Hand-over after the visit to the wafer plant

The customer makes silicon wafers for sensors and now grinds them one face at a time. They want a double-sided lapping and polishing machine: two flat plates, one above the other, that work both faces at once in alumina slurry, or with pads for polishing. Two other plants have asked for the same, so plan on 60 machines a year.

**Work**
- Wafers of 76.2 mm, 0.38 mm thick when finished, with a 22.2 mm flat. At least 36 a load.
- Now and then single flat pieces up to 250 mm across.
- Thickness spread within a load: 5 µm at most. They lose a shift each week to truing worn plates and want wear corrected while running.
- Pressing force on the work settable from 0.15 to 2.5 kN. Lower plate speed up to at least 50 rpm.

**Handling**
- Loaded by hand, with arms between the plates. At least 230 mm of room there, and the upper plate must not come down if air or power fails.
- Thin wafers crack when lifted over an edge. They want to slide a load off level.
- Working face 950 to 1200 mm above the floor.
- Slurry is used again. The machine is rinsed after every load, and no rinse water may reach the slurry.

**Site**
- Floor space 2.0 x 1.4 m while it runs. Ceiling at 2.7 m.
- The floor and their lift truck take 3 t.
- Supplies: three-phase 380 V fused at 32 A, air at 0.5 to 0.6 MPa by 10 mm hose, water at 2 bar by 16 mm hose, and a floor drain.
- Wet shop, 15 to 35 °C, two shifts.

**Price**
They will pay about 85,000 euro. Parts and labour must stay under 50,000 euro, so I would not plan on tooling that 60 machines a year can't pay back.

The designer's answer:

**1. Forty wafers set the plates**

Toothed carriers lie loose between a sun gear and a ring gear and take the wafers round.
- Thirty-six wafers in five carriers means eight in each, so 40. Seven would give 35, one short.
- Teeth are module 2: sun 170, carrier 165, ring 500. Six carriers lose. Their tips are 334 mm across on centres 335 mm apart, and 670/6 is not whole, so they can't mesh at equal spacing. 670/5 is 134.
- Pockets of 77 mm on a radius of 118 mm leave 13 mm between them.
- The plates are 965 mm across with a 375 mm bore. Each wafer runs about 9 mm past both edges, so no unworn rim is left.
- The plate ring is 295 mm wide. It takes a 250 mm piece, which leaves 37 mm of carrier round it.
- Carriers are 0.3 mm spring steel, thinner than the finished wafer.

**2. Wear is steered by the sun**

One motor for everything is cheapest, but it fixes how the carriers spin, and so how the plates wear. The sun therefore has its own 0.75 kW motor, 0 to 28 rpm either way. The 7.5 kW motor drives a countershaft at 1440/15 = 96 rpm. This turns the lower plate by 60:100 teeth at 57.6 rpm and the ring by 24:136 at 16.9 rpm. Seen from their orbit, a sun faster than the ring spins the carriers backward, a slower one forward. Sharing the countershaft saves a fourth plate-drive motor.

**3. The plate's own weight is the press**

Upper plate, backing plate, top disc and hanger plate weigh 220 + 122 + 72 + 37 = 451 kg. With fittings about 475 kg hangs, or 4.66 kN. That exceeds the 2.5 kN asked for, so the air cylinder only has to pull. Pushing a light plate down would load the arm upward and cost stiffness in the plate.

The 125 mm cylinder, less its 32 mm rod and two 14 mm guide rods, has 11,160 mm². At 0.5 MPa it lifts 5.58 kN, 1.2 times the weight. A 100 mm bore with the same rods lifts 3.4 kN and fails. A spherical bearing lets the plate lie flat on the work.

**4. Nothing falls on the hands**

A pilot-operated check valve sits in the cylinder's rod port, so a burst hose leaves the raised plate hanging. At the top, a spring pushes a steel fork under the nut on the rod; air is needed to draw it out. The fork is 6.35 mm thick in an 11 mm neck, so the plate can sink 2.3 mm. A tine sees at most 2330 x 50/(4 x 74) = 394 MPa; steel of 450 HB yields above 1000.

Lowering holds the check valve open. With the lever alone, the other hand could be under the plate when a hose bursts. So an amber button on the far side of the panel is wired in series with the lever's lowering contact, and the valve is open only while both are held or the plate lies on the work. Lever and button are √(291² + 85²) = 303 mm apart, or 280 mm between their edges, over the 260 mm that ISO 13851 asks for against one hand.

**5. The upper plate is driven from below**

A drive on the arm would put 63 kg of motor and reducer over the slurry, with a coupling that slides 260 mm. Instead three shafts are nested: lower spindle, sun sleeve, centre shaft. The centre shaft ends in a slotted drum, and two hand-flipped dogs on the plate engage it.

With the whole weight on the work and a friction of 0.3, the plate asks for 4660 x 0.3 x 0.33 = 460 N m. The 2.2 kW drive gives 14.6 x 60 x 0.72 = 630 N m. The shaft's core between its two keyways is 32.4 mm. Alone it would see 16 x 630,000/(π x 32.4³) = 94 MPa, and 141 at the drive's peak of 940 N m; C45 yields in shear at about 305/√3 = 176 MPa.

**6. One column, not a portal**

Two 150 mm columns beside the 1114 mm pan span 1414 mm, over the floor's width. Set lengthwise they fit, but a second column must be bought and aligned. One column stands 720 mm from the axis and carries 4.66 x 0.72 = 3.4 kN m. Over 560 mm it bends by 3.36 x 10⁶ x 560/(210,000 x 20.8 x 10⁶) = 0.4 mrad, which the spherical bearing takes up. Its flange has wide holes: it is shifted until the rod runs true, then dowelled.

**7. The ring gear drops so that wafers slide off**

With a fixed ring, every carrier must be lifted 10 mm over the teeth with eight loose wafers in it. The ring sinks 25 mm, which puts its top 15 mm under the working face. Three Tr24 x 5 screws, tied by an idler ring, carry it. Their lead angle is 4.2°, under the friction angle of 5.9° (greased bronze, 0.1), so they hold without a brake. The ring's pinion is long enough to stay in mesh throughout.

**8. Slurry and rinse water part under the pan**

A trough on the upper plate feeds twenty tubes. Milled links lead from each hole into a groove, so work can't cap it. Pan, trough and tank are stainless steel 304. A diverter under the pan sends flow to tank or drain. Its end switch feeds the rinse valve, so water runs only with the diverter at waste. A spring rests it there, and power holds it at the tank. The other way round, a power failure during a rinse would let the water still in the pan into the slurry. An overflow pipe guards against a silted drain.

**9. Height and mass**

Three reducers hang under the gear case and can be let down with the spindle in place. The lower plate's support is a 28 mm ribbed disc, not an 85 mm block; outside its hub this saves over 200 kg. The wheels are webbed and the arm is hollow.

**Making, at 60 a year**
- Gear case, housing, ring sleeve, bowl, support plate, arm, box bracket, drum: full-mould castings, with no lasting pattern to pay for.
- Frame: sawn hollow section, welded; the column's seat and the case legs are machined afterwards.
- Covers, cabinet, pan, trough, tank: laser-cut, punched, bent or rolled sheet.
- Shafts: turned C45 with ground seats. Plate-drive gears and sun gear: hobbed and hardened; ring gear: shaped and nitrided.
- Lapping plates: ductile iron, turned, grooved and lapped.
- Bought: motors, worm reducers, bearings, cylinders, lead screws, pump, valves, controls.

**Order of assembly**
1. Weld and level the frame; set the gear case on its legs.
2. Build housing, nested shafts and countershaft on the case lid; lower the unit in.
3. Put on the three reducers from below, each followed by its motor.
4. Add ring lift, ring sleeve and pinion guard.
5. Fit low deck, pan, diverter and tank, then bowl, support plate, gears and drum.
6. Hoist the lower plate onto its three pins; lay in the carriers; set down the upper plate.
7. Erect column, control box, arm and cylinder; align, dowel, couple the rod.
8. Fit cabinet, air units, wiring and covers; dress the plates.

**Check against the brief**

| Target | Verdict |
|---|---|
| 36 wafers | met, 40 |
| 250 mm pieces | met by plate and gears; the carrier for them isn't drawn yet, and a lone piece needs two of like thickness in carriers opposite, or the upper plate tips |
| 5 µm spread, wear corrected in the run | not shown: 1 K between face and back dishes the lower plate by 11 x 10⁻⁶ x (482.5² - 187.5²)/(2 x 45) = 0.024 mm, so its heating has to be worked out, then tested |
| 0.15 to 2.5 kN | upper end met; lower end to be tested |
| 50 rpm | met, 57.6 |
| 230 mm of room | met between the plates, 258 mm with the plate sunk on its fork; missed over the guard's rim, 203 mm |
| No fall | met when raised; open while it is lowered, see below |
| Sliding off level | missed: the ring drops 15 mm clear, but the splash guard's rim stands 55 mm above the face |
| Face at 950 to 1200 mm | met, 1080; guard rim 1135 |
| No rinse water in the slurry | met by the interlock, and by the diverter's spring if power fails or the safety relay trips during a rinse; residue to be tested |
| 2.0 x 1.4 m, 2.7 m high | met, about 1.71 x 1.18 m and 2.44 m, with the control box at its widest |
| 3 t | met by estimate, 2.4 t dry |
| 32 A | met, about 24 A |
| Air, water, drain | met: push-in union for 10 mm hose, 16 mm hose tail, waste hoses to the floor drain |
| 15 to 35 °C, wet, two shifts | to be tested; cabinet fan and filter fitted; gear and bearing life to be worked out |
| 50,000 euro | not costed, which must be done before release; served by the shared countershaft, catalogue reducers, pattern-free castings and single column |

**Trade-offs, and what must change**
- At 0.15 kN the cylinder's seal friction matters against the set force: 0.01 MPa is 112 N. It must be measured; too much calls for low-friction seals or a load cell on the rod.
- While the plate is being lowered the check valve is held open. If a hose bursts then, it shuts only when the operator lets go of the lever or the second button, or the valves lose power. Until then both hands are on the panel. A button wedged down would leave the lever in sole charge, and the controller wouldn't notice. That stays open: the button needs its own input, so that lowering can't start with it down, and a shield against one arm's hand and elbow; the port's throttle has to be shown to slow the plate after a burst.
- If power fails or the safety relay trips in the run, the diverter springs to waste and the slurry in the pan is lost. The customer has yet to be asked about that.
- The splash guard is a closed ring 201 mm high. It can be raised round the upper plate, but nothing holds it there, and it can't be drawn out sideways between drum and raised plate. So loads pass over its rim, through an opening of 203 mm. It must be made to sink 70 mm into the pan for loading, which puts its rim at 1135 - 70 = 1065 mm, level with the lowered ring gear, and frees the full 258 mm. What holds it up, what prevents a run while it is down, and how much more than its present 0.3 mm a side it needs to slide in the pan's wall among grit, have to be worked out.
- The lower plate is shut in by the ring gear, so it comes out by eye bolts in its face, whose holes are plugged in use.
- Scrubbing the tank means taking off the front cover and undoing three plugs and a hose union.

I haven't yet put the sinking guard into the model that follows. It holds up the release, because the brief asks for what it gives.

design.py (build123d, millimetres) builds the pieces and their assembly, and ends with product, the parts list, where each made piece names the folder of its shop programs. Its other words: bodies: what moves as one, the first standing still; joins: how the copies of a body hold; joints: a tree, each at 0 in the pose drawn; stops: copies that meet at the end of a range; couples: gears, screws, belts and cables; followers: pushed along until they touch; cables: drawn only; order: each copy with the way it comes from, and how far; show: about six seconds of the product at work; pushed: stays until it is moved on; carries: the load of its use; yearly: how many are made in a year; spec: the ratings, loads, sizes and flows of such a product; drives: what moves each axis; tools: tool points with their payload; harnesses: wires and cables with their ends, holds and runs, cut to length; fills: oil, gas, sand, potting or vacuum in a vessel, not drawn. Part 1 of 9:

FILE: design.py
"""The plate axis is x = y = 0."""

import re
from functools import cache
from math import acos, atan2, cos, degrees, hypot, pi, radians, sin, tan

from build123d import *


# Stock sheet and plate
THIN, SHEET, HEAVY_SHEET, STRIP, PLATE, THICK_PLATE = 1.52, 1.9, 3.04, 4.76, 12.7, 25.4

# Edges and fits; the fits are on the diameter
LEAD_IN, SHOULDER_R, CAST_R, DRAFT = 1, 0.8, 6, 2
SNUG, TIGHT, PILOT_PLAY, BUSH_PRESS, BUSH_PLAY = 0.01, 0.02, 0.07, 0.08, 0.35  # snug: k5 on a shaft, M7 in a bore; tight: m5; pilots H7/f7
WIDE_PLAY, KEYWAY_R = 0.12, 0.5  # H7/f7 on pilots over 180; corners of a DIN 6885 keyway
KEYED_PLAY, MAIN_PRESS = 0.04, 0.04  # H7/g6 under keyed wheels and hubs; m6 and P7 on the main bearings
SLIDING, END_FLOAT, SEAL_GRIP = 0.02, 0.5, 0.04  # g6 or G6 on a bearing ring that is set or floats, and its room to grow; a seal's rubber rim in such a bore

# Frame
TUBE, TUBE_WALL, TUBE_R, RAIL_H, WIDE_TUBE = 50, 4, 6, 80, 100
FRAME_X0, FRAME_X1, FRAME_Y = -515, 1045, 465
LEFT_X, MID_X, RIGHT_X, RAIL_Y, INNER_Y = FRAME_X0 + TUBE / 2, 405, FRAME_X1 - TUBE / 2, FRAME_Y - TUBE / 2, FRAME_Y - TUBE
END_Y = FRAME_Y - WIDE_TUBE
BASE_Z, LOW_DECK, HIGH_DECK, HIGH_DECK_T = 55, 785, 1060, 24
BASE_TOP, LOW_TOP, HIGH_TOP = BASE_Z + RAIL_H, LOW_DECK - PLATE, HIGH_DECK - HIGH_DECK_T
DECK_X0, STEP_X, DECK_X1, DECK_Y, DECK_CUT_R = -540, 350, 1070, 490, 580
COLUMN_RAIL_X, BEARER_X, TANK_RAIL_X, TANK_RAIL_L = 720, (-180, 230), (455, 680), 355
BEARER_TOP, BEARER_SPREAD = BASE_Z + TUBE, 9  # low and far enough apart for the reducers to be let down from the gear case
LEG_Y, LEG_D = 320, 70
LEGS = [(x, y) for x in BEARER_X for y in (-LEG_Y, LEG_Y)]
FOOT_X, FOOT_Y, FOOT_BOSS_D, FOOT_COLLAR = 265, 300, 36, 5  # end feet
FOOT_THREAD, FOOT_L, FOOT_PLAIN, FOOT_FLATS, FLAT_Z = 20, 95, 25, 16, (8, 22)
BRIDGE_D, BRIDGE_L, BRIDGE_H, BRIDGE_R, BRIDGE_FOOT = 6, 30, 16, 9, (9, 1.5)  # wire loops for cable ties
STUD_FLANGE = 1  # of the earth studs
SERVICE_X, SERVICE_Y, SERVICE_Z, SERVICE_H = 930, 457, 565, 220  # plate with the supplies, behind the rear cover
MAINS_AT, WATER_AT, AIR_INLET_AT = (0, 75), [(0, 25), (0, -25)], (0, -75)
DECK_SCREWS = [(x, y) for x in (-250, 0, 250) for y in (-RAIL_Y, RAIL_Y)] + [(LEFT_X, -150), (LEFT_X, 150)]

# Covers and doors
STAND_OFF, RETURN, BEND_R = 17, 13, 2
SKIN_X0, SKIN_X1, SKIN_Y = FRAME_X0 - STAND_OFF, FRAME_X1 + STAND_OFF, FRAME_Y + STAND_OFF
SKIN_Z, LOW_SKIN_H, HIGH_SKIN_H = 100, 668, 933
DOOR_X, DOOR_W, CORNER_W, SIDE_W, COVER_X0, WRAP = -49, 802, 79, 800, 358, 100
LOUVRE_L, LOUVRE_W, LOUVRE_H, LOUVRE_PITCH, LOUVRE_ROWS, LOUVRE_STEP, LOUVRE_Z = 120, 20, 7, 28.5, 8, 230, 173
LATCH_X, LATCH_Z, LATCH_PIVOT, STIRRUP_Y = 207, 647, (26, -6), -26
HINGE_X, HINGE_Y, HINGE_Z = 300, 472.5, 106
INTERLOCK_SCREWS = [(-10, 0), (10, 0)]
HATCH_X, HATCH_Z, HATCH_W, HATCH_H = 514, 533, 212, 300
HATCH_LAP, HATCH_SEAL = 15, (10, 1.5)  # it stands on a ledge in the opening, and sticks to the cover by a magnetic strip
BAFFLE_X, BAFFLE_Y, BAFFLE_Z, BAFFLE_LEG = 409, -145, (347, 765), (-240, 200)  # between tank and gears; its leg reaches down beside the main adapter
CORNER_SCREW_Z, COVER_SCREW_Z, SIDE_SCREW_Z, SIDE_SCREW_Y, FRONT_SCREW_X = (130, 725), (150, 1002), (120, 747), 300, 398
GRILLE_X, GRILLE_W, GRILLE_Z, GRILLE_H, GRILLE_LIP = FRAME_X1 - TUBE, 2 * END_Y - 6, BASE_TOP + 3, 260, 30  # under the cabinet
GRILLE_SLOT, GRILLE_GRID, GRILLE_SLOTS_H = (110, 7), (125, 18, 5, 9), 155  # length and width; pitches and counts
GRILLE_SCREWS, GRILLE_LUG_T, CABLE_NOTCH = [(y, z) for y in (-349, 349) for z in (40, 220)], 6.35, (125, 215, 50)

# Gear case, reducers and motors
MODULE, BACKLASH, COUNTER_X = 4, 0.05, 320  # each tooth is thinned by so many modules
LOWER_TEETH, SUN_TEETH, RING_TEETH = (60, 100), (24, 124), (24, 136)  # pinion, wheel
SUN_X, SUN_POCKET_D, SUN_POCKET_H, SUN_PORT_D = -MODULE * sum(SUN_TEETH) / 2, 120, 96, 116  # the sun's own pinion, and its room in the case
CASE_Z, CASE_FLOOR, CASE_H, CASE_WALL, CASE_RIM, CASE_R, LOBE_R = 341, 25, 164, 14, 30, 288, 163
CASE_PAD, CASE_RIM_T, CASE_PORT_D, WINDOW_AT, WINDOW_W, WINDOW_H, WINDOW_RIM = 3, 28, 124, (218, 88), 96, 50, 20
LID_Z, LID_T = CASE_Z + CASE_H, 25
BED_Z = LID_Z + LID_T
# worm reducers of size 130, 110 and 63, with motors IEC 132M, 90L and 80
MAIN = dict(entry=(48, 125, -90), centre=130, width=170, half=147, reach=180, bore=45, pilot=180, circle=215, bolt=12, ratio=15,
            flange=300, spigot=230, holes=265, flange_bolt=12, shaft=38, shaft_l=80, body=260, length=410)
UPPER = dict(entry=(0, 175, 0), centre=110, width=155, half=127.5, reach=160, bore=42, pilot=130, circle=165, bolt=10, ratio=60,
             flange=200, spigot=130, holes=165, flange_bolt=10, shaft=24, shaft_l=50, body=180, length=280)
SUN = dict(entry=(-48, 125, 90), centre=63, width=112, half=72, reach=95, bore=25, pilot=75, circle=95, bolt=8, ratio=10,
           flange=200, spigot=130, holes=165, flange_bolt=10, shaft=19, shaft_l=40, body=160, length=240)
# Main and sun reducer hang on adapter plates that are screwed to the case from below; the upper one rides on its shaft, held by a torque arm in rubber
ADAPTER_T, MAIN_ADAPTER, SUN_ADAPTER = 15.88, (110, 232), (-129, 106, 70)  # half sizes; left, right and half width
REDUCER_Z, UPPER_REDUCER_Z, UPPER_REDUCER_ANGLE = CASE_Z - ADAPTER_T, 315, -98
MAIN_ADAPTER_SCREWS, SUN_ADAPTER_SCREWS = [(x, y) for x in (-62, 62) for y in (-210, 210)], [(x, y) for x in (-113, 90) for y in (-50, 50)]
TORQUE_R, TORQUE_ANGLE, TORQUE_BUSH_D, TORQUE_SLEEVE_D, TORQUE_BUSH_L = 205, 115, 40, 24, 32
GEAR_COUPLING_Z, GEAR_HUB_D, GEAR_HUB_L, GEAR_SLEEVE_D, GEAR_COUPLING_TEETH, COUNTER_END_D = 329, 72, 54, 112, (2.5, 36), 50
MOTOR_RPM = 1440
SUN_WHEEL_Z, LOWER_WHEEL_Z, RING_WHEEL_Z, FACE_W = 371, 445, 680, 40
FOOT_BEARING_Z, SUN_PINION_TOP, PINION_BORE, RING_PINION_BORE, PEDESTAL_PILOT_D = 522, SUN_WHEEL_Z + FACE_W + 2, 55, 50, 112
LOWER_PINION_Z, LOWER_PINION_TOP, COUNTER_BEARING_Z, COUNTER_Z1 = 441, FOOT_BEARING_Z - 3, 610, 730
COUNTER_Z0 = LOWER_PINION_Z - GEAR_HUB_L
SHIELD_X0, SHIELD_X1, SHIELD_Y, SHIELD_H, SHIELD_FOOT, SHIELD_GAP = -56, 96, 95, 235, 24, 11.5  # the ring pinion's guard, from the countershaft; it slides on over the lid's screws
SHIELD_SCREWS = [(x, y) for x in (-36, 40) for y in (-110, 110)]
APRON_Y, APRON_PLAY, APRON_REAR_Z = (BAFFLE_Y - 25, 222), 6, 410  # the guard's apron laps the tank baffle and follows the case; its rear leg passes over the reducer
NOZZLE_D, NOZZLE_Z, NOZZLE_COLLAR, GREASE_GAP = 16, RING_WHEEL_Z + FACE_W / 2, 14, 3  # grease is laid on the teeth from so far off

# Spindle
HOUSING_D, HOUSING_TOP, HOUSING_FLANGE_D, HOUSING_FLANGE_T = 250, 922, 316, 22
SPINDLE_D, SPINDLE_Z0, SPINDLE_Z1, TAPER_Z = 160, 419, 950, (515, 830)
SPINDLE_SEAT, SPINDLE_NECK, SPINDLE_FLANGE = 150, 180, 240
SLEEVE_D, SLEEVE_Z0, SLEEVE_Z1, SLEEVE_SEAT, SLEEVE_NECK, SLEEVE_SEAL_Z = 90, 354, 1100, 85, 100, 1000
SHAFT_D, SHAFT_Z0, SHAFT_Z1, SHAFT_NECK, DRUM_BORE, CENTRE_BEARING_Z = 45, 195, 1198, 50, 42, 1076
SUN_SPACER, CENTRE_SPACER = (100, 90.4), (52, 45.4)  # tubes between the inner rings, on which the lock nuts tighten
SUN_HUB_Z, SUN_NUT_Z, SUN_WEB_H, SUN_PILOT_D, SUPPORT_T, WELL_H, EAR_T = 1020, 1073, 22, 240, 28, 35, 35
SPINDLE_KEY_H, SUN_KEY_H, DRUM_KEY_H, LEAD_KEY_H, COLUMN_KEY_H, MAIN_KEY_H, UPPER_KEY_H = 57, 25, 48, 22, 70, 85, 60  # over the foot of shaft or hub
PINION_KEY_Z, RING_KEY_Z, SUN_SHAFT_KEYS = 480, 690, (-56, 46)
END_SCREWS = [(0, -10), (0, 10)]  # a pair in each shaft's end, which reversing can't undo
GREASE_R, GREASE_WAYS = 117.5, ((225, 562), (270, 873))  # angle of each main bearing's passage, and the level at which it opens

# Ring lift
LIFT_MODULE, IDLER_TEETH, SCREW_TEETH, LIFT_MOTOR_TEETH, LEAD = 3, 110, 30, 50, 5
SCREW_R = LIFT_MODULE * (IDLER_TEETH + SCREW_TEETH) / 2
LIFT_MOTOR_X = -SCREW_R - LIFT_MODULE * (SCREW_TEETH + LIFT_MOTOR_TEETH) / 2
SCREW_ANGLES, LEAD_JOURNAL, LIFT_SHAFT_D = (180, 300, 60), 17, 15
IDLER_Z, COLLAR_Z, COLLAR_T, THRUST_Z = BED_Z + HOUSING_FLANGE_T, 607, 28, 640
STOOL_H, STOOL_T, STOOL_SPAN, STOOL_R, STOOL_MOUTH = 62, 12, 164, 102, 48
LIFT_PINION_H, SET_SCREW_H = 9, 7
RING_DOWN, RING_UP, COLLAR_NIPPLE_H, SLEEVE_NIPPLE_H = 25, 5, 20, 62
SENSOR_ANGLE, SENSOR_R, SENSOR_Z, SENSOR_SCREWS = 247.5, 200, (583, 611), [(25, -12), (25, 12)]  # the collar's lower edge passes them
SPIGOT_H, RING_SLEEVE_D, RING_PILOT_D, BUSH_D, BUSH_L, COLLAR_D, THRUST_D = 3, 320, 1024, 266, 50, 345, 320
RING_SLEEVE_Z, BOWL_Z = RING_WHEEL_Z + FACE_W - SPIGOT_H, 905
RING_SEAL, BUSH_GROOVE = (270, 10), (16, 4, 1.5)  # the lip seal over the upper bush; start, width and depth of the bushes' grease groove

# Plates, gears and carriers
PLATE_D, PLATE_BORE, LOWER_T, UPPER_T, WORK_Z, PLATE_BEVEL = 965, 375, 45, 50, 1080, 2
SUPPORT_PILOT_H, BOWL_PILOT_H, HANGER_PILOT_D, HANGER_PILOT_H = 5, 8, 80, 6  # centring recesses
PLATE_PILOT_D, WELL_R = 456, 215  # both plates are centred by a recess in their backs
SUPPORT_H, SUPPORT_R, BOWL_WINDOW_D, BOWL_WINDOWS = WORK_Z - LOWER_T - SPINDLE_Z1, PLATE_D / 2 - 2.5, 170, (395, 8)
GROOVE_W, GROOVE_DEPTH, GROOVE_PITCH, GROOVES, LINK_W = 2, 6, 50, 18, 5  # a link leads from each slurry hole into the nearest groove
PLATE_EYES = [(x * GROOVE_PITCH, y * GROOVE_PITCH) for x in (-6.5, 6.5) for y in (-6.5, 6.5)]  # M12 for eye bolts, where grooves of the lower plate cross
PLATE_EYE_DEPTH, PLATE_PLUG_L = 26, 20  # between lifts, plugs fill these holes up to the grooves' floor
WORK_MODULE, SUN_COUNT, CARRIER_COUNT, CARRIERS = 2, 170, 165, 5  # tooth counts
RING_COUNT, ORBIT_R = SUN_COUNT + 2 * CARRIER_COUNT, WORK_MODULE * (SUN_COUNT + CARRIER_COUNT) / 2
GEAR_SEAT, GEAR_T, RING_D = 1060, 30, 1090
CARRIER_T, POCKET_R, POCKETS = 0.3, 118, 8
WAFER_D, WAFER_T, WAFER_FLAT, POCKET_D = 76.2, 0.38, 22.2, 77  # SEMI M1 wafer of 3 inches
BLANK_D, BLANK_POCKET_D, SLURRY_HOLES = 25.4, 26, (58, POCKETS, 180 / POCKETS)  # the batch's thickness is measured on a blank in each carrier's middle

# Upper plate, driver and hanger
UPPER_Z = WORK_Z + WAFER_T
BACKING_Z, BACKING_T, DISC_D, DISC_BORE, DISC_T = UPPER_Z + UPPER_T, 25, 795, 276, 21
DISC_Z = BACKING_Z + BACKING_T
DISC_TOP = DISC_Z + DISC_T
BOLT_ANGLE, POST_ANGLE, TAB_ANGLE, DOG_ANGLES = -48, -22, -68, (14, 194)
POST_R, POST_D, POST_H = 225, 25, 168
DRUM_D, DRUM_Z, DRUM_TOP, SLOT_R, SLOT_W, SLOT_FOOT, SLOT_CORNER = 246, 1102, 1220, 104, 25.4, 30, 8.5
MOUTH_W, MOUTH_H, DRUM_EDGE, DRUM_SEAT_Z, DRUM_CAP_SCREWS = 40, 12, 2, 1200, (47, 3, 24)
DOG_R, DOG_PIVOT_H, DOG_W, DOG_T, DOG_L = 168, 32, 36, 25, 60
DOG_SPRING, DOG_SPRING_ROOM = (31.5, 16.3, 0.8, 1.85), 1.6  # disc spring DIN 2093 C 31.5: outside, bore, thickness, free height; it presses with 380 N
DOG_SWING, DOG_CHANNEL, DOG_STEP_X = 105, (-DOG_T / 2, DOG_T / 2 + DOG_SPRING_ROOM), 11  # they drive on work up to 20 thick
DOG_REST_H = DOG_PIVOT_H - DOG_W / 2 / sin(radians(DOG_SWING)) + 26 / tan(radians(DOG_SWING))
HANGER_Z, HANGER_T, HANGER_D, TAB_R, TAB_SCREW_R = DISC_TOP + POST_H, 25, 490, 250, 230
HANGER_TOP, HANGER_CAP_D, HANGER_CAP_H, HANGER_NIPPLE_H = HANGER_Z + HANGER_T, 122, 30, 17.5
EYE_R, BAR_Z, BAR_L, BAR_W, BAR_T, BAR_ANGLE, VALVE_R, SIGHT_L = 110, 1428, 640, 40, 6.35, 49, 300, 164
BAR_SCREW = [(55, 0)]  # it pins the striker to the bar
COUPLING_Z, COUPLING_D, COUPLING_L, COUPLING_NECK = BAR_Z + BAR_T, 38, 75, 11
COUPLING_THREADS = (30, 35)  # M24 up to the first level, M27 x 2 from the second
ROD_NUT_Z = COUPLING_Z + COUPLING_L  # jammed on the coupling's neck, 3 short of the rod's shoulder, so that both can be set up or down

# Slurry
TROUGH_Z, TROUGH_H, TROUGH_R, TROUGH_INNER_R, SPOUT_R, SPOUTS, SPOUT_L = 1320, 62, 315, 262, 295, 24, 35
TROUGH_SEAM, SEAM_STRIP_W = -54, 10
FEEDS = [(-61, 330, -66), (-46, 240, -49), (-31, 290, -34), (-16, 312, -15), (-1, 290, 3)]  # spout angle; nipple radius and angle; repeated each quarter
TUBE_D, TAIL_D, TUBE_H, FEED_HOSE_D, RINSE_HOSE_D, WATER_TAIL_D = 14, 10, 120, 15, 21, 16
HOSE_GRIP = 0.95  # a hose's bore to the tail that it is pushed over
TAIL_L, VALVE_TAIL_H, JOINER_COLLAR = 24, 52, 4
JOINER_H = VALVE_TAIL_H + SIGHT_L + JOINER_COLLAR  # where the rinse hose starts, over its valve
PAN_R, PAN_TOP, PAN_INNER_R, GUARD_Z, GUARD_TOP, LEDGE_H = 557, 954, 178, 934, 1135, 15
DRAIN, DRAIN_D, DRAIN_L, PAN_FALL = (465, -250), 32, 64, 1.5  # the pan's floor falls by so many degrees to the drain
OVERFLOW, OVERFLOW_Z, OVERFLOW_TOP = (465, 250), 725, 820  # with the drain silted, water leaves here, 45 under the inner wall's rim
DIVERTER_Z, DIVERTER_TAIL, DRAIN_END_Z, ACTUATOR_W, ACTUATOR_REACH = LOW_DECK + 4 - DRAIN_L - 33, (36, 70), 585, 64, 100
STRAINER_D, STRAINER_H, GRIP_D, GRIP_L, GRIP_H, GRIP_R, GRIP_FOOT, GRIP_Z = 64, 70, 8, 110, 34, 14, (12, 2), 270
TANK, TANK_D, TANK_Z, TANK_H = (570, -280), 300, BASE_TOP, 360
TANK_LID_T = 6.35
TANK_TOP = TANK_Z + TANK_H + TANK_LID_T
PUMP, STIRRER, OUTLET, RETURN_PIPE = (625, -330), (565, -205), (80, 28), (15, -42)  # reach and height of the pump's outlet; bypass from there
PUMP_DEPTH, RETURN_PIPE_L, TEE_L, UNION_L = 340, 350, 30, 44
STIRRER_RPM, IMPELLER_D, IMPELLER_DEPTH, IMPELLER_HUB = 470, 110, 330, (26, 30)  # 365 rpm lift 12 micron alumina off the floor
FILLER, FILLER_D, FLOAT_SWITCH, FLOAT_DEPTHS = (515, -365), 70, (543, -288), (50, 250)
HOSE_HOLES = [(595, 170), (672, 215)]

# Column, arm and cylinder; the arm's own x runs from the plate axis to the column
ARM_ANGLE, ARM_REACH = 30, 720
COLUMN = (ARM_REACH * cos(radians(ARM_ANGLE)), ARM_REACH * sin(radians(ARM_ANGLE)))
COLUMN_D, COLUMN_FOOT_D, COLUMN_BORE, SPIGOT_D, FLANGE_D, FLANGE_T = 150, 156, 95, 130, 240, 25
COLUMN_HOLE_D = 20
HUB_D, HUB_Z, HUB_TOP = 172, 1620, 1850
ARM_TIP, ARM_KNEE, ARM_W, ARM_TOP, ARM_TIP_H, ARM_WALL = -140, 135, 160, 1826, 71, 14
ARM_UNDER = ARM_TOP - ARM_TIP_H
MOUNT_L, MOUNT_W, MOUNT_T = 242, 156, 25
MOUNT_SCREWS = [(x, y) for x in (-100, 100) for y in (-55, 55)]
CYL_Z, CYL_BORE, CYL_CAP, CYL_CAP_H, CYL_L, TIE_PITCH, ROD_D = ARM_TOP + MOUNT_T, 125, 150, 32, 567, 110, 32  # mounting and rod end to ISO 15552
ROD_WH, ROD_THREAD_L, ROD_FLATS = 65, 54, (27, 20)  # ISO 15552: the retracted shoulder stands 65 +-2.2 from the head; spanner size, and length of the flats
STROKE, PISTON_H, TIE_ROD_Z = 260, 40, 20  # the lift is the way between the two reed switches
ROD_Z = CYL_Z - ROD_WH - STROKE
GUIDE_D, GUIDE_SEAT, GUIDES = 14, 20, (44, 2, 90)  # two rods inside the barrel keep piston, rod and feed bar from turning
REED_Z = (2364, 2103)
CHECK_L, CHECK_PILOT = 42, 15
FORK_W, FORK_T, FORK_TRAVEL, FORK_LEG_X, CATCH_Z, CATCH_BORE = 56, 6.35, 50, 122, ARM_UNDER - 11, 50
FORK_Z = ROD_NUT_Z + STROKE - (COUPLING_NECK + FORK_T) / 2  # midway in the raised coupling's neck, with 2.3 over and under it
FORK_TIP, FORK_SLOT, FORK_PLAY, KEEPER_T = 25, ROD_D + 2, 0.2, 6.35  # the tines pass the neck without touching it
CATCH_X, CATCH_Y, CATCH_NECK, CATCH_TOP = (-32, 60), 60, 39, FORK_Z + FORK_T + FORK_PLAY
KEEPER_SCREWS = [(x, y) for x in (-20, 48) for y in (-33.5, 33.5)]
LUG_X0, LUG_X1 = 128, 146
CATCH_SCREWS = [(x, y) for x in (-18, 46, (LUG_X0 + LUG_X1) / 2) for y in (-50, 50)]
LAMP_AT, ARM_EYE_AT, HOOK_X = (412, 20), (468, -40), 89
SADDLE_AT, SADDLE_TURN, SADDLE_REACH = (390, -62), 38, 20  # the slurry hose's clip on the arm's rear face
PASSAGE_Z = 1786  # from the arm's hollow into the column

# Control box; its own x runs to the right of its face, y to the rear
BRACKET_ANGLE, BRACKET_REACH, BRACKET_Z, BRACKET_H, BOSS_Z, BOSS_H = -38, 300, 1200, 48, 1209, 36
BOX_ANGLE, BOX_W, BOX_H, BOX_D, BOX_R, BOX_Z, BEZEL_T = -20, 410, 316, 215, 20, 1260, 12
SEAM_H, LAP, SCREEN_CLAMP_X = 135, 45, 75
THUMB_ANGLE, THUMB_R, BRACKET_SWING, SWIVEL_D = 240, 72, (-40, 50), 80
SWING_STOPS = [BRACKET_ANGLE + THUMB_ANGLE + swing + beside for swing, beside in zip(BRACKET_SWING, (-5.6, 5.6))]
HOOD_SCREWS = [(y, z) for y in (-85, 8, 95) for z in (SEAM_H + 10, SEAM_H + 35)]
BEZEL_SCREW_Y, BEZEL_SCREW_Z, BEZEL_LUG_T = -85, (54, BOX_H - 54), 6.35
PANEL_SCREWS = [(x, y) for x in (-184, 184) for y in (-137, 137)]
SCREEN_AT, LEVER_AT, STOP_AT, TOGGLE_AT = (-7, 58), (-141, 59), (134, -75), (-129, -100)
GAUGES, SELECTORS = [(137, 95), (137, 22)], [(3, -46), (69, -46)]
GREEN_AT, AMBER_AT, RED_AT = [(-129, -46), (-63, -100)], [(-63, -46), (3, -100), (150, -26)], [(69, -100)]  # the last amber one is out of one hand's reach from the lever

# Electrical cabinet and air plate; places are seen from the door, heights count from the backplate
CABINET_X, CABINET_W, CABINET_D, CABINET_Z, CABINET_H, CABINET_LIP = 755, 720, 205, 690, 570, 20
SHIM_T, CABINET_HOLE_D, MUDGUARD_T = 4, 11, 1.5  # shims and wide holes take up the welded frame's scatter
CABINET_SCREW_X, CABINET_SCREW_Z, CAM_T, CAM_RAMP, GASKET_T = 935, (-230, 230), 3, 3, 8
CABINET_DOOR_W, CABINET_DOOR_H, DOOR_GAP, CABINET_HINGE, CABINET_HINGE_Z, LOCK_AT = CABINET_W - 20, 566, 7.5, (4 - CABINET_W / 2, CABINET_D + 4.5), (-180, 180), (CABINET_W / 2 - 53, 120)
PLATE_BOSS_H, BACKPLATE_SCREWS = 10, [(x, y) for x in (-324, 324) for y in (-248, 248)]
MOUNT_H, CAM_Z = SHEET + PLATE_BOSS_H + HEAVY_SHEET, -DOOR_GAP - SHEET - 0.1
RAILS = [(145, 155, 340), (145, -15, 340), (-130, -180, 410)]  # middle and length
DUCTS, SPINE = [(140, 240, 340), (140, 70, 340), (-10, -100, 640)], (-50, 95, 330)
DUCT_W, LONG_DUCT_W, DUCT_H, ISOLATOR_X, HANDLE_H = 40, 60, 60, 279, CABINET_D + DOOR_GAP - MOUNT_H
DUCT_WALL, DUCT_BEAD, BEAD_H = 1.5, 0.6, 2.5
# The fan draws the shop's air through the door's filter, up past the inverters, and blows it on through the drive room
FAN_AT, FAN_SCREWS = (-135, 90), (74, 4, 45)
FILTER_AT, FILTER_W, FILTER_OPENING, FILTER_SCREWS = (-130, -135), 250, 223, (166, 4, 45)
BOARD_AT, BOARD_W, BOARD_H, BOARD_T, SPACER_H = (210, -174), 250, 66, 1.6, 10
BOARD_SCREWS = [(x, y) for x in (-119, 0, 119) for y in (-15, 15)]
# name: thread, spanner size, cable; then the wall, and the places along it with their heights
GLANDS = {"Supply gland": (25, 30, 14, "side", [(-50, 160)]), "Signal gland": (32, 36, 21.5, "side", [(-252, 25)]),
          "Main motor gland": (20, 24, 12, "floor", [(-248, 110)]), "Upper motor gland": (20, 24, 8.5, "floor", [(-166, 100), (-92, 100)]),
          "Control gland": (20, 24, 9.5, "floor", [(-36, 30)]), "Small gland": (16, 19, 6.4, "floor", [(-162, 30), (-130, 30), (-98, 30), (42, 30)])}
AIR_X, AIR_Y, AIR_W, AIR_H, AIR_T = 40, 360, 460, 330, 6.35

# Bolt circles: radius, count, first angle
HOUSING_BOLTS, PEDESTAL_BOLTS, SPINDLE_BOLTS = (142, 8, 22.5), (70, 4, 45), (102, 8, 22.5)
SLEEVE_BOLTS, SUN_BOLTS, RING_BOLTS = (148, 8, 22.5), (140, 6, 0), (526, 12, 15)
DRIVE_PINS, DRIVE_PIN_D, DRIVE_PIN_H = (440, 3, 30), 20, 16  # the lower plate lies on them by its weight, and lifts off upward
WELL_DRAINS, WELL_EYES, COLUMN_DOWELS, DOG_DOWEL_AT = (197, 6, 30), (148, 3, 0), (100, 2, 0), (39, 2, 65)
BACKING_BOLTS, DISC_BOLTS = (425, 12, 5), [(368, 8, BOLT_ANGLE), (270, 4, BOLT_ANGLE)]
BACKING_EYES = (430, 2, -18)  # M20, for eye bolts and to jack the worn plate off
HANGER_BOLTS, COLUMN_BOLTS, CAP_BOLTS, SWIVEL_BOLTS = (50, 6, 0), (100, 8, 22.5), (56.5, 4, 45), (58, 4, 45)

# Faces under screw heads, over the foot of their piece
EAR_SEAT, HOUSING_SEAT, SUPPORT_SEAT, GEAR_SCREW_SEAT, BOWL_SEAT, WHEEL_SEAT, COLLAR_SEAT = EAR_T - 2, 9, 22, GEAR_T - 9, 9, 20, COLLAR_T - 10
BACKING_SEAT, DOG_SEAT, POST_SEAT, HANGER_SEAT, TIE_ROD_SEAT, CATCH_SEAT, SUN_ADAPTER_SEAT = 14, 5, 12, HANGER_CAP_H - 9, 13, -10, 10
PEDESTAL_T, END_WASHER_T, STOP_WASHER_T, MOTOR_FLANGE_T, LIFT_GEARBOX_H, COLUMN_CAP_T = 15, 6, 4, 14, 60, 6

# Standard parts: clearance hole, socket head, key size, spanner size, hexagon head height, pitch
THREAD = {3: (3.4, 5.5, 2.5, 5.5, 2, 0.5), 4: (4.5, 7, 3, 7, 2.8, 0.7), 5: (5.5, 8.5, 4, 8, 3.5, 0.8), 6: (6.6, 10, 5, 10, 4, 1),
          8: (9, 13, 6, 13, 5.3, 1.25), 10: (11, 16, 8, 16, 6.4, 1.5), 12: (13.5, 18, 10, 18, 7.5, 1.75), 16: (17.5, 24, 14, 24, 10, 2),
          20: (22, 30, 17, 30, 12.5, 2.5), 24: (26, 36, 19, 36, 15, 3)}
NUTS = {"ISO4032 M5": (5, 8, 4.7), "ISO4032 M6": (6, 10, 5.2), "ISO4035 M8": (8, 13, 4), "ISO4035 M12x1": (12, 18, 6), "ISO4035 M20": (20, 30, 10),
        "ISO4035 M24": (24, 36, 12), "ISO4035 M27x2": (27, 41, 13.5)}
# thread, body, length, wall that it is set in
RIVET_NUTS = {"Deck rivet nut": (8, 11, 16, TUBE_WALL), "Backplate rivet nut": (5, 7, 11, HEAVY_SHEET), "Hood rivet nut": (4, 6, 10, SHEET)}
KEYS = {17: (5, 5), 15: (5, 5), 25: (8, 7), 42: (12, 8), 45: (14, 9), 50: (14, 9), 55: (16, 10), 85: (16, 10), 130: (20, 12), 150: (20, 12)}  # DIN 6885; smaller on hollow shafts
# DIN 981 nuts with DIN 5406 washers: thread, pitch, outside, height, bearing face, slot width and depth, washer, floor of the shaft's slot, inner tab, shaft's slot
LOCK_NUTS = {"KM29": (145, 2, 190, 24, 171, 14, 6, 2, 67.3, 16, 18), "KM16": (80, 2, 105, 15, 95, 8, 3.5, 1.75, 36.3, 10, 12),
             "KM9": (45, 1.5, 65, 10, 56, 6, 2.5, 1.25, 19.8, 6, 7)}
# bore, outside, width, outside of the inner ring
BEARINGS = {"32932": (160, 220, 38, 188), "61918": (90, 125, 18, 104), "61909": (45, 68, 12, 53),
            "6211": (55, 100, 21, 69.4), "6203": (17, 40, 12, 24.4), "22206": (30, 62, 20, 42)}
TRACKED, TAPER_TRACK = ("61918", "61909", "6211", "22206"), (96, 105)  # radii of the 32932's outer track

CUT = Mode.SUBTRACT
CENTRE = [(0, 0)]
QUARTERS = (0, 90, 180, 270)
RIGHT, REAR, LEFT, FRONT = 0, 90, 180, -90
UP, DOWN, TO_RIGHT, TO_LEFT, TO_FRONT, TO_REAR = [0, 0, 1], [0, 0, -1], [1, 0, 0], [-1, 0, 0], [0, -1, 0], [0, 1, 0]
SIDES = (-1, 1)


# ---------------------------------------------------------------- features

def polar(r, angle):
    return r * cos(radians(angle)), r * sin(radians(angle))


def circle_of(r, count, first=0, about=(0, 0)):
    return [(about[0] + x, about[1] + y) for x, y in (polar(r, first + 360 * k / count) for k in range(count))]


def shifted(points, dx):
    return [(x + dx, y) for x, y in points]


def block(x0, x1, y0, y1, z0, z1, mode=Mode.ADD, r=0, plane=Plane.XY):
    """A rectangle with corners of radius r, extruded from z0 to z1 of the plane."""
    with BuildSketch(plane.offset(z0)) as sketch:
        with Locations(((x0 + x1) / 2, (y0 + y1) / 2)):
            RectangleRounded(x1 - x0, y1 - y0, r) if r else Rectangle(x1 - x0, y1 - y0)
    extrude(sketch.sketch, z1 - z0, dir=plane.z_dir, mode=mode)


def boss(d, z0, z1, at=CENTRE, plane=Plane.XY, bore=0, mode=Mode.ADD):
    with BuildSketch(plane.offset(z0)) as sketch:
        with Locations(*at):
            Circle(d / 2)
            if bore:
                Circle(bore / 2, mode=CUT)
    extrude(sketch.sketch, z1 - z0, dir=plane.z_dir, mode=mode)


def drill(d, z0, z1, at=CENTRE, plane=Plane.XY):
    boss(d, z0, z1, at, plane, mode=CUT)


def clear(m, z0, z1, at=CENTRE, plane=Plane.XY, seat=None):
    """Clearance holes for screws of size m; counterbored from the level seat to z1."""
    drill(THREAD[m][0], z0, z1, at, plane)
    if seat is not None:
        drill(THREAD[m][1] + 2, seat, z1, at, plane)


def countersunk(m, z, at):
    """Through holes for ISO 10642 screws, from the top face z."""
    for p in at:
        with Locations((*p, z)):
            add(Solid.revolve(outline([(0, 0), (1.12 * m, 0), (0, -1.12 * m)], Plane.XZ).face(), 360, Axis.Z), mode=CUT)
    clear(m, 0, z, at)


def blind(d, z0, z1, at=CENTRE, plane=Plane.XY):
    """Holes from the face z0 to z1 that end in the drill's point."""
    tip = z1 + (0.3 * d if z1 > z0 else -0.3 * d)
    hole = Solid.revolve(outline([(0, z0), (d / 2, z0), (d / 2, z1), (0, tip)], Plane.XZ).face(), 360, Axis.Z)
    with Locations(plane), Locations(*at):
        add(hole, mode=CUT)


def tap(m, z0, z1, at=CENTRE, plane=Plane.XY, pitch=None):
    """Blind tapped holes from the face z0 to z1; the core drill runs on by three pitches."""
    pitch = pitch or THREAD[m][-1]
    blind(round(m - pitch, 1), z0, z1 + (3 * pitch if z1 > z0 else -3 * pitch), at, plane)
    drill(m, z0, z1, at, plane)


def grease_port(r, z, angle, inner_r):
    """M8 x 1 for a nipple at radius r, and its passage inward."""
    blind(4, r, inner_r, [(0, z)], radial(angle))
    tap(8, r, r - 7, [(0, z)], radial(angle), 1)


def hexagon(across, z0, z1, at=CENTRE, plane=Plane.XY, mode=Mode.ADD):
    with BuildSketch(plane.offset(z0)) as sketch:
        with Locations(*at):
            RegularPolygon(across / 2, 6, major_radius=False)
    extrude(sketch.sketch, z1 - z0, dir=plane.z_dir, mode=mode)


def outline(points, plane=Plane.XY):
    """A closed sketch; a third number rounds that corner."""
    with BuildSketch(plane) as sketch:
        Polygon(*[p[:2] for p in points], align=None)
        for p in points:
            if len(p) == 3:
                fillet(sketch.vertices().sort_by_distance((p[0], p[1], 0))[0], p[2])
    return sketch.sketch


def prism(points, z0, z1, plane=Plane.XY, mode=Mode.ADD):
    extrude(outline(points, plane.offset(z0)), z1 - z0, dir=plane.z_dir, mode=mode)


def turned(points, mode=Mode.ADD):
    """Revolves a half section of (radius, z) about z."""
    revolve(outline(points, Plane.XZ), Axis.Z, mode=mode)


def stepped(z0, *steps, datum=0, mode=Mode.ADD):
    """A shaft or bore from z0, in steps of (diameter, up to z); heights count from datum."""
    points, z = [(0, z0 - datum)], z0
    for d, top in steps:
        points += [(d / 2, z - datum), (d / 2, top - datum)]
        z = top
    turned(points + [(0, z - datum)], mode)


def contour(z0, *steps, datum=0):
    """The line of a shaft or bore in steps of (diameter, up to z); small steps are ramps."""
    points = [(steps[0][0] / 2, z0 - datum)]
    for (d, z), (following, _) in zip(steps, steps[1:]):
        ramp = 1 if abs(d - following) <= 3 else 0
        points += [(d / 2, z - datum - ramp), (following / 2, z - datum + ramp)]
    return points + [(steps[-1][0] / 2, steps[-1][1] - datum)]


def lathed(outside, inside=0, lead=LEAD_IN):
    """A turned piece between two contours, or round a plain bore: square edges get a lead-in, square shoulders a radius."""
    if not isinstance(inside, list):
        inside = [(inside / 2, outside[0][1]), (inside / 2, outside[-1][1])]
    loop, points = outside + inside[::-1], []
    for before, p, after in zip(loop[-1:] + loop, loop, loop[1:] + loop[:1]):
        corner = Vector(*p[:2])
        back, on = Vector(*before[:2]) - corner, Vector(*after[:2]) - corner
        room = min(back.length, on.length)
        if len(p) == 3 or p[0] == 0 or abs(back.dot(on)) > 1e-6:
            points.append(p)
        elif on.cross(back).Z > 0:
            size = lead if room >= 4 * lead else lead / 2
            points += [tuple(corner + side.normalized() * size)[:2] for side in (back, on)]
        else:
            points.append((*p, SHOULDER_R))
    turned(points)


def spigot(r, inner_r, z, side):
    """The line of a pilot that stands to that side of the face z, from its shoulder over its lead-in."""
    tip = z + side * SPIGOT_H
    return [(r, z), (r, tip - side * LEAD_IN), (r - LEAD_IN, tip), (inner_r, tip)]


def keyseat(d, z, length, angle=0):
    """Seat for a parallel key in the side of a shaft that lies at that angle, centred at z."""
    width, height = KEYS[d]
    with BuildSketch(radial(angle).offset(d / 2 - 0.6 * height)) as sketch:
        with Locations((0, z)):
            SlotOverall(length, width, rotation=90)
    extrude(sketch.sketch, height, mode=CUT)


def keyway_floor(d):
    return d / 2 + 0.4 * KEYS[d][1] + 0.2


def keyway_corner(d):
    return KEYWAY_R if d >= SUN["bore"] else 0


def keyway(d, z0, z1, angle=0):
    """In a hub of bore d, toward that angle."""
    block(0, keyway_floor(d), -KEYS[d][0] / 2, KEYS[d][0] / 2, z0, z1, CUT, keyway_corner(d), Plane.XY.rotated((0, 0, angle)))


def tab_slot(nut, z0, z1):
    """For the inner tab of a lock washer, on the -x side of a shaft."""
    width, floor = LOCK_NUTS[nut][10], LOCK_NUTS[nut][8]
    with BuildSketch(radial(180).offset(floor)) as sketch:
        with Locations((0, (z0 + z1) / 2)):
            SlotCenterToCenter(z1 - z0, width, rotation=90)
    extrude(sketch.sketch, 10, mode=CUT)


def gear_outline(module, teeth, turn=0, internal=False, hobbed=False):
    """20 degree involute teeth, one centred turn pitches from +x. For an internal gear it is the hole."""
    pitch_r = module * teeth / 2
    base_r = pitch_r * cos(radians(20))
    low, high, play = (1, 1.25, -BACKLASH) if internal else (1.25, 1, BACKLASH)

    def involute(r):
        angle = acos(min(base_r / r, 1))
        return r, (pi / 2 - play) / teeth + tan(radians(20)) - radians(20) - tan(angle) + angle

    def root(slope):  # traced by the hob's corner, of a quarter module's radius
        roll = module / tan(radians(slope))
        u, v = polar(module / 4, slope)
        return hypot(roll + u, pitch_r - module - v), pi / teeth - atan2(roll + u, pitch_r - module - v) + (roll - 0.18 * module) / pitch_r

    flank = [root(90), root(45), root(20)] if hobbed else [involute(pitch_r - low * module)]
    flank += [involute(pitch_r), involute(pitch_r + high * module)]
    flanks = [[polar(r, 360 * (k + turn) / teeth - side * degrees(half)) for r, half in flank[::side]] for k in range(teeth) for side in (1, -1)]
    edges = []
    for points, following in zip(flanks, flanks[1:] + flanks[:1]):
        edges += [Edge.make_three_point_arc(*points[k:k + 3]) for k in range(0, len(points) - 1, 2)]
        a, b = Vector(*points[-1]), Vector(*following[0])
        edges.append(Edge.make_three_point_arc(a, (a + b).normalized() * a.length, b) if hobbed else Edge.make_line(a, b))
    return Wire(edges)


def blank_d(module, count):
    """The rim just under the teeth."""
    return module * (count - 2.5) - 1


def teeth(module, count, z0, z1, turn=0):
    crown = Face(gear_outline(module, count, turn, hobbed=True), [Wire.make_circle(blank_d(module, count) / 2 - 2)])
    extrude(Pos(0, 0, z0) * crown, z1 - z0, dir=(0, 0, 1))


def folded(path, t, z0, z1, plane=Plane.XY, r=BEND_R):
    """Sheet bent at right angles along the path; the metal lies to its left, with inside radius r."""
    ways = [(Vector(*b) - Vector(*a)).normalized() for a, b in zip(path, path[1:])]
    lefts = [Vector(-w.Y, w.X) * t for w in ways]
    near, far = [], []
    for k, p in enumerate(path):
        q = Vector(*p) + sum(lefts[max(k - 1, 0):k + 1], Vector())
        if 0 < k < len(ways):
            turns_left = ways[k - 1].cross(ways[k]).Z > 0
            near.append((*p, r + t * turns_left))
            far.append((q.X, q.Y, r + t * (not turns_left)))
        else:
            near.append(p)
            far.append((q.X, q.Y))
    prism(near + far[::-1], z0, z1, plane)


def tray(w, h, depth, t=THIN):
    """A panel with its face at z = 0 and four flanges toward -z; the corners are open."""
    x, y, relief = w / 2, h / 2, BEND_R + t + 1
    folded([(x, -depth), (x, 0), (-x, 0), (-x, -depth)], t, relief - y, y - relief, Plane.XZ)
    folded([(y, -depth), (y, 0), (-y, 0), (-y, -depth)], t, relief - x, x - relief, Plane.YZ)


def radial(angle):
    """The upright plane whose normal points outward at that angle."""
    return Plane.YZ.rotated((0, 0, angle))


# ---------------------------------------------------------------- standard parts

@cache
def standard(code):
    """Screws, nuts, washers and pins by their catalogue names."""
    kind, size = code.split()
    d, length = ([int(n) for n in re.findall(r"\d+", size)] + [0])[:2]
    with BuildPart() as part:
        if code in NUTS:
            hexagon(NUTS[code][1], 0, NUTS[code][2])
            drill(d, 0, NUTS[code][2])
        elif kind == "ISO7089":
            outside, thickness = {12: (24, 2.5), 16: (30, 3)}[d]
            boss(outside, 0, thickness, bore=d + 1)
        elif kind == "ISO2338":
            boss(d, 0, length)
            chamfer(part.edges().filter_by(GeomType.CIRCLE), d / 10)
        else:
            _, head, key, spanner, head_h, _ = THREAD[d]
            shank = [(0, -length), (d / 2 - 0.5, -length), (d / 2, 0.5 - length), (d / 2, 0)]
            if kind == "ISO4762":
                turned(shank + [(head / 2, 0), (head / 2, 0.9 * d), (head / 2 - 0.1 * d, d), (0, d)])
                hexagon(key, 0.45 * d, d, mode=CUT)
            elif kind == "ISO7380":
                rim, key = {3: (2.85, 2), 4: (3.8, 2.5), 5: (4.75, 3), 6: (5.25, 4)}[d]
                turned(shank + [(rim, 0), (rim, 0.08 * d), (0.8 * rim, 0.36 * d), (0.45 * rim, 0.55 * d), (0, 0.55 * d)])
                hexagon(key, 0.2 * d, d, mode=CUT)
            elif kind == "ISO10642":
                turned(shank[:3] + [(d / 2, -0.62 * d), (1.12 * d, 0), (0, 0)])
                hexagon(key - 1 - (d >= 10), -0.44 * d, 0, mode=CUT)
            elif kind == "ISO4026":
                turned(shank + [(0, 0)])
                hexagon(d / 2, -0.4 * d, 0, mode=CUT)
            else:
                turned(shank + [(0, 0)])
                hexagon(spanner, 0, head_h)
    return part.part


@cache
def ring(d, bore, height):
    with BuildPart() as part:
        boss(d, 0, height, bore=bore)
    return part.part


def inner_ring(number):
    bore, _, width, race = BEARINGS[number]
    with BuildPart() as part:
        boss(race, 0, width, bore=bore)
        chamfer(part.edges().filter_by(GeomType.CIRCLE).group_by(SortBy.RADIUS)[0], 0.6)
        if number in TRACKED:
            boss(race + 10, width / 4, 3 * width / 4, bore=bore)  # rolling elements
    return part.part


def outer_ring(number):
    _, outside, width, race = BEARINGS[number]
    with BuildPart() as part:
        boss(outside, 0, width, bore=race + 0.1)
        chamfer(part.edges().filter_by(GeomType.CIRCLE).group_by(SortBy.RADIUS)[-1], 0.6)
        if number in TRACKED:
            drill(race + 10.1, width / 4 - 0.05, 3 * width / 4 + 0.05)
    return part.part


def make_bearing_cone():
    """With its large end up; the rollers are drawn as one ring"""
    (bore, _, width, _), (small, large) = BEARINGS["32932"], TAPER_TRACK
    with BuildPart() as part:
        turned([(bore / 2, 0, 1), (small, 0), (large, width), (bore / 2, width, 2.5)])
    return part.part


def make_bearing_cup():
    (_, outside, width, _), (small, large) = BEARINGS["32932"], TAPER_TRACK
    height = 30
    with BuildPart() as part:
        turned([(small + 0.02, 0), (outside / 2, 0, 2), (outside / 2, height, 0.6), (small + 0.02 + (large - small) * height / width, height)])
    return part.part


def shaft_seal(bore, outside, width):
    """DIN 3760 form A, with its lip toward the wet side above."""
    r, rim = bore / 2, outside / 2
    with BuildPart() as part:
        turned([(r + 1, 0), (rim - 0.8, 0), (rim, 0.8), (rim, width), (rim - 2, width), (rim - 2, 2), (r + 2.2, 2), (r + 2.2, width - 3.5),
                (r + 3, width - 2.5), (r + 3, width - 1), (r + 1, width - 1), (r, width - 2), (r, width - 3), (r + 1, width - 4.5)])
    return part.part


def circlip(groove, outside, thickness):
    """DIN 471, as it sits."""
    with BuildPart() as part:
        boss(outside, 0, thickness)
        boss(7, 0, thickness, [(outside / 2 - 1, y) for y in (-6, 6)])
        drill(groove, 0, thickness)
        drill(2.5, 0, thickness, [(outside / 2 - 1, y) for y in (-6, 6)])
        block(0, outside, -2, 2, 0, thickness, CUT)
    return part.part


@cache
def parallel_key(d, length):
    """For a shaft of diameter d, whose axis is z."""
    width, height = KEYS[d]
    with BuildPart() as part:
        with BuildSketch(Plane.YZ.offset(d / 2 - 0.6 * height)):
            SlotOverall(length, width, rotation=90)
        extrude(amount=height)
        chamfer(part.faces().filter_by(Axis.X).edges(), height / 20)
    return part.part


def lock_nut(thread, d, height):
    with BuildPart() as part:
        boss(d, 0, height, bore=thread)
        with PolarLocations(d / 2, 4):
            Box(6, height * 0.6, 2 * height, mode=CUT)
    return part.part


def bearing_nut(nut):
    """It stands on its lock washer, which lies on z = 0."""
    thread, _, d, height, face, slot, depth, washer, *_ = LOCK_NUTS[nut]
    with BuildPart() as part:
        turned([(thread / 2, washer), (face / 2, washer), (d / 2, washer + 0.3 * (d - face)), (d / 2, washer + height), (thread / 2, washer + height)])
        with PolarLocations(d / 2, 4):
            Box(2 * depth, slot, 3 * height, mode=CUT)
    return part.part

def tab_washer(nut):
    """The inner tab lies in the shaft's slot, and one outer tab is bent into the nut."""
    thread, _, d, height, face, slot, depth, t, floor, tab, _ = LOCK_NUTS[nut]
    half, seat, rise = slot / 2 - 0.2, d / 2 - depth + 0.1, 0.25 * (d - face)
    with BuildPart() as part:
        turned([(thread / 2 + 0.1, 0), (face / 2, 0), (d / 2, rise), (d / 2, rise + t), (face / 2, t), (thread / 2 + 0.1, t)])  # spare tabs
        block(face / 2 - 1, d, -half - 1, half + 1, 0, height, CUT)
        knee = (seat - face / 2) / 2
        prism([(face / 2 - 2, 0), (face / 2 - 0.5, 0), (seat + t, knee + t / 2), (seat + t, 0.8 * height), (seat, 0.8 * height), (seat, knee + t),
               (face / 2, t), (face / 2 - 2, t)], -half, half, Plane.XZ)
        block(-thread / 2 - 1, -floor - 0.2, -tab / 2, tab / 2, 0, t)
    return part.part


def make_grease_nipple():
    with BuildPart() as part:  # DIN 71412 A
        turned([(1, -5.5), (4, -5.5), (4, 0), (4, 3), (2.4, 3), (2.4, 5.5), (3.25, 7), (2, 9.5), (1, 9.5)])
        hexagon(9, 0, 3)
        drill(2, 0, 3)
    return part.part


@cache
def back_nut(thread, across, height):
    with BuildPart() as part:
        hexagon(across, 0, height)
        drill(thread, 0, height)
    return part.part


@cache
def cable_gland(thread, across, cable):
    """Tightened on a cable of that diameter; the thread points to -z."""
    with BuildPart() as part:
        turned([(0, -9), (thread / 2, -9), (thread / 2, 18), (across / 2 - 1, 18), (across / 2 - 1, 24, 3), (0, 24)])
        hexagon(across, 0, 5)
        hexagon(across, 8, 18)
        stepped(-9, (thread - 4, 12), (cable, 24), mode=CUT)
    return part.part


def bulkhead(thread, across, inside, outside, bore):
    """A union through a plate whose outer face is z = 0; inside and outside are diameter and length of its ends."""
    with BuildPart() as part:
        boss(thread, -12, 0)
        boss(inside[0], -12 - inside[1], -12)
        boss(outside[0], 0, 8 + outside[1])
        hexagon(across, 0, 8)
        drill(bore, -12 - inside[1], 8 + outside[1])
    return part.part


def eye_bolt(m, outside, inside, length):
    with BuildPart() as part:
        stepped(-length, (m, 0), (inside, 0.6 * m))
        with Locations(Location((0, 0, outside / 2 + 0.5), (90, 0, 0))):
            Torus((outside + inside) / 4, (outside - inside) / 4)
    return part.part


# ---------------------------------------------------------------- frame

def box_tube(w, h, length):
    """Hollow section along z from 0, w along x."""
    block(-w / 2, w / 2, -h / 2, h / 2, 0, length, r=TUBE_R)
    block(TUBE_WALL - w / 2, w / 2 - TUBE_WALL, TUBE_WALL - h / 2, h / 2 - TUBE_WALL, 0, length, CUT, r=TUBE_R - TUBE_WALL)


def plain_tube(w, h, length):
    with BuildPart() as part:
        box_tube(w, h, length)
    return part.part


def make_base_rail():
    start = FRAME_X0 + TUBE
    with BuildPart() as part:
        box_tube(TUBE, RAIL_H, FRAME_X1 - TUBE - start)
        drill(FOOT_BOSS_D, 0, RAIL_H, [(0, FOOT_X - start)], Plane.XZ)
    return part.part


def footed_rail(half):
    with BuildPart() as part:
        box_tube(TUBE, RAIL_H, 2 * half)
        drill(FOOT_BOSS_D, 0, RAIL_H, [(0, half - FOOT_Y), (0, half + FOOT_Y)], Plane.XZ)
    return part.part


def make_base_cross_rail():
    return footed_rail(INNER_Y)


def make_base_end_rail():
    return footed_rail(END_Y)


def make_bearer():
    return plain_tube(RAIL_H, TUBE, 2 * INNER_Y)


def make_cross_rail():
    return plain_tube(TUBE, TUBE, 2 * INNER_Y)


def make_tank_rail():
    """It ends short of the main reducer's way out."""
    return plain_tube(TUBE, TUBE, TANK_RAIL_L)


def make_tank_rest():
    return plain_tube(TUBE, RAIL_H - TUBE, 220)


def make_left_post():
    return plain_tube(TUBE, TUBE, LOW_TOP - BASE_Z)


def make_middle_post():
    return plain_tube(TUBE, TUBE, HIGH_TOP - BASE_TOP)


def make_right_post():
    return plain_tube(TUBE, WIDE_TUBE, HIGH_TOP - BASE_Z)


def make_cabinet_lug():
    reach = FRAME_X1 - TUBE - CABINET_SCREW_X
    with BuildPart() as part:
        block(-PLATE / 2, PLATE / 2, -20, 20, 0, reach + 15)
        drill(6, -PLATE, PLATE, [(0, reach)], Plane.YZ)
    return part.part


def make_column_post():
    return plain_tube(WIDE_TUBE, TUBE, HIGH_TOP - TUBE - BASE_TOP)


def rivet_nut(name):
    """Its thin flush head and the bulge that setting makes behind the wall are left off"""
    m, d, length, grip = RIVET_NUTS[name]
    with BuildPart() as part:
        boss(d, -length, 0)
        stepped(-length, (m, -grip - 2), (THREAD[m][0], 0), mode=CUT)
    return part.part


def make_low_rail():
    start = FRAME_X0 + TUBE
    with BuildPart() as part:
        box_tube(TUBE, TUBE, MID_X - TUBE / 2 - start)
        drill(RIVET_NUTS["Deck rivet nut"][1], -TUBE, 0, [(0, x - start) for x, y in DECK_SCREWS if y == RAIL_Y], Plane.XZ)
        drill(4, 0, TUBE, [(0, DOOR_X + x - start) for x, _ in INTERLOCK_SCREWS], Plane.XZ)
    return part.part


def make_low_end_rail():
    with BuildPart() as part:
        box_tube(TUBE, TUBE, 2 * INNER_Y)
        drill(RIVET_NUTS["Deck rivet nut"][1], -TUBE, 0, [(0, y + INNER_Y) for x, y in DECK_SCREWS if x == LEFT_X], Plane.XZ)
    return part.part


def make_high_rail():
    return plain_tube(TUBE, TUBE, RIGHT_X - MID_X - TUBE)


def make_high_end_rail():
    return plain_tube(TUBE, TUBE, 2 * END_Y)


def make_case_leg():
    height = CASE_Z - BEARER_TOP
    with BuildPart() as part:
        boss(LEG_D, 0, height)
        tap(16, height, height - 32)
    return part.part


def make_foot_boss():
    """Its collar bears on the rail's underside."""
    with BuildPart() as part:
        lathed(contour(0, (FOOT_BOSS_D + 6, FOOT_COLLAR), (FOOT_BOSS_D - 2, 30)), FOOT_THREAD)
    return part.part


def make_levelling_screw():
    with BuildPart() as part:
        lathed(contour(0, (FOOT_THREAD, FOOT_L)), lead=1.5)
        for angle in (0, 180):
            block(-FOOT_THREAD, FOOT_THREAD, *FLAT_Z, FOOT_FLATS / 2, FOOT_THREAD, CUT, plane=radial(angle))
    return part.part


def footed_loop(d, width, height, r, foot):
    """A rod bent to a U that stands on z = 0; both ends are upset to feet for welding."""
    x = width / 2
    with BuildPart() as part:
        with BuildLine(Plane.XZ):
            FilletPolyline((-x, 0), (-x, height), (x, height), (x, 0), radius=r)
        with BuildSketch():
            with Locations((-x, 0)):
                Circle(d / 2)
        sweep()
        boss(foot[0], 0, foot[1], [(-x, 0), (x, 0)])
    return part.part


def make_cable_bridge():
    return footed_loop(BRIDGE_D, BRIDGE_L, BRIDGE_H, BRIDGE_R, BRIDGE_FOOT)


def make_tie_mount():
    with BuildPart() as part:
        block(-10, 10, -10, 10, 0, 1.5, r=2)
        block(-6, 6, -4, 4, 1.5, 6)
        block(-3, 3, -4, 4, 1.5, 4, CUT)
    return part.part


def make_earth_stud():
    with BuildPart() as part:
        stepped(0, (16, STUD_FLANGE), (6, 17))
    return part.part
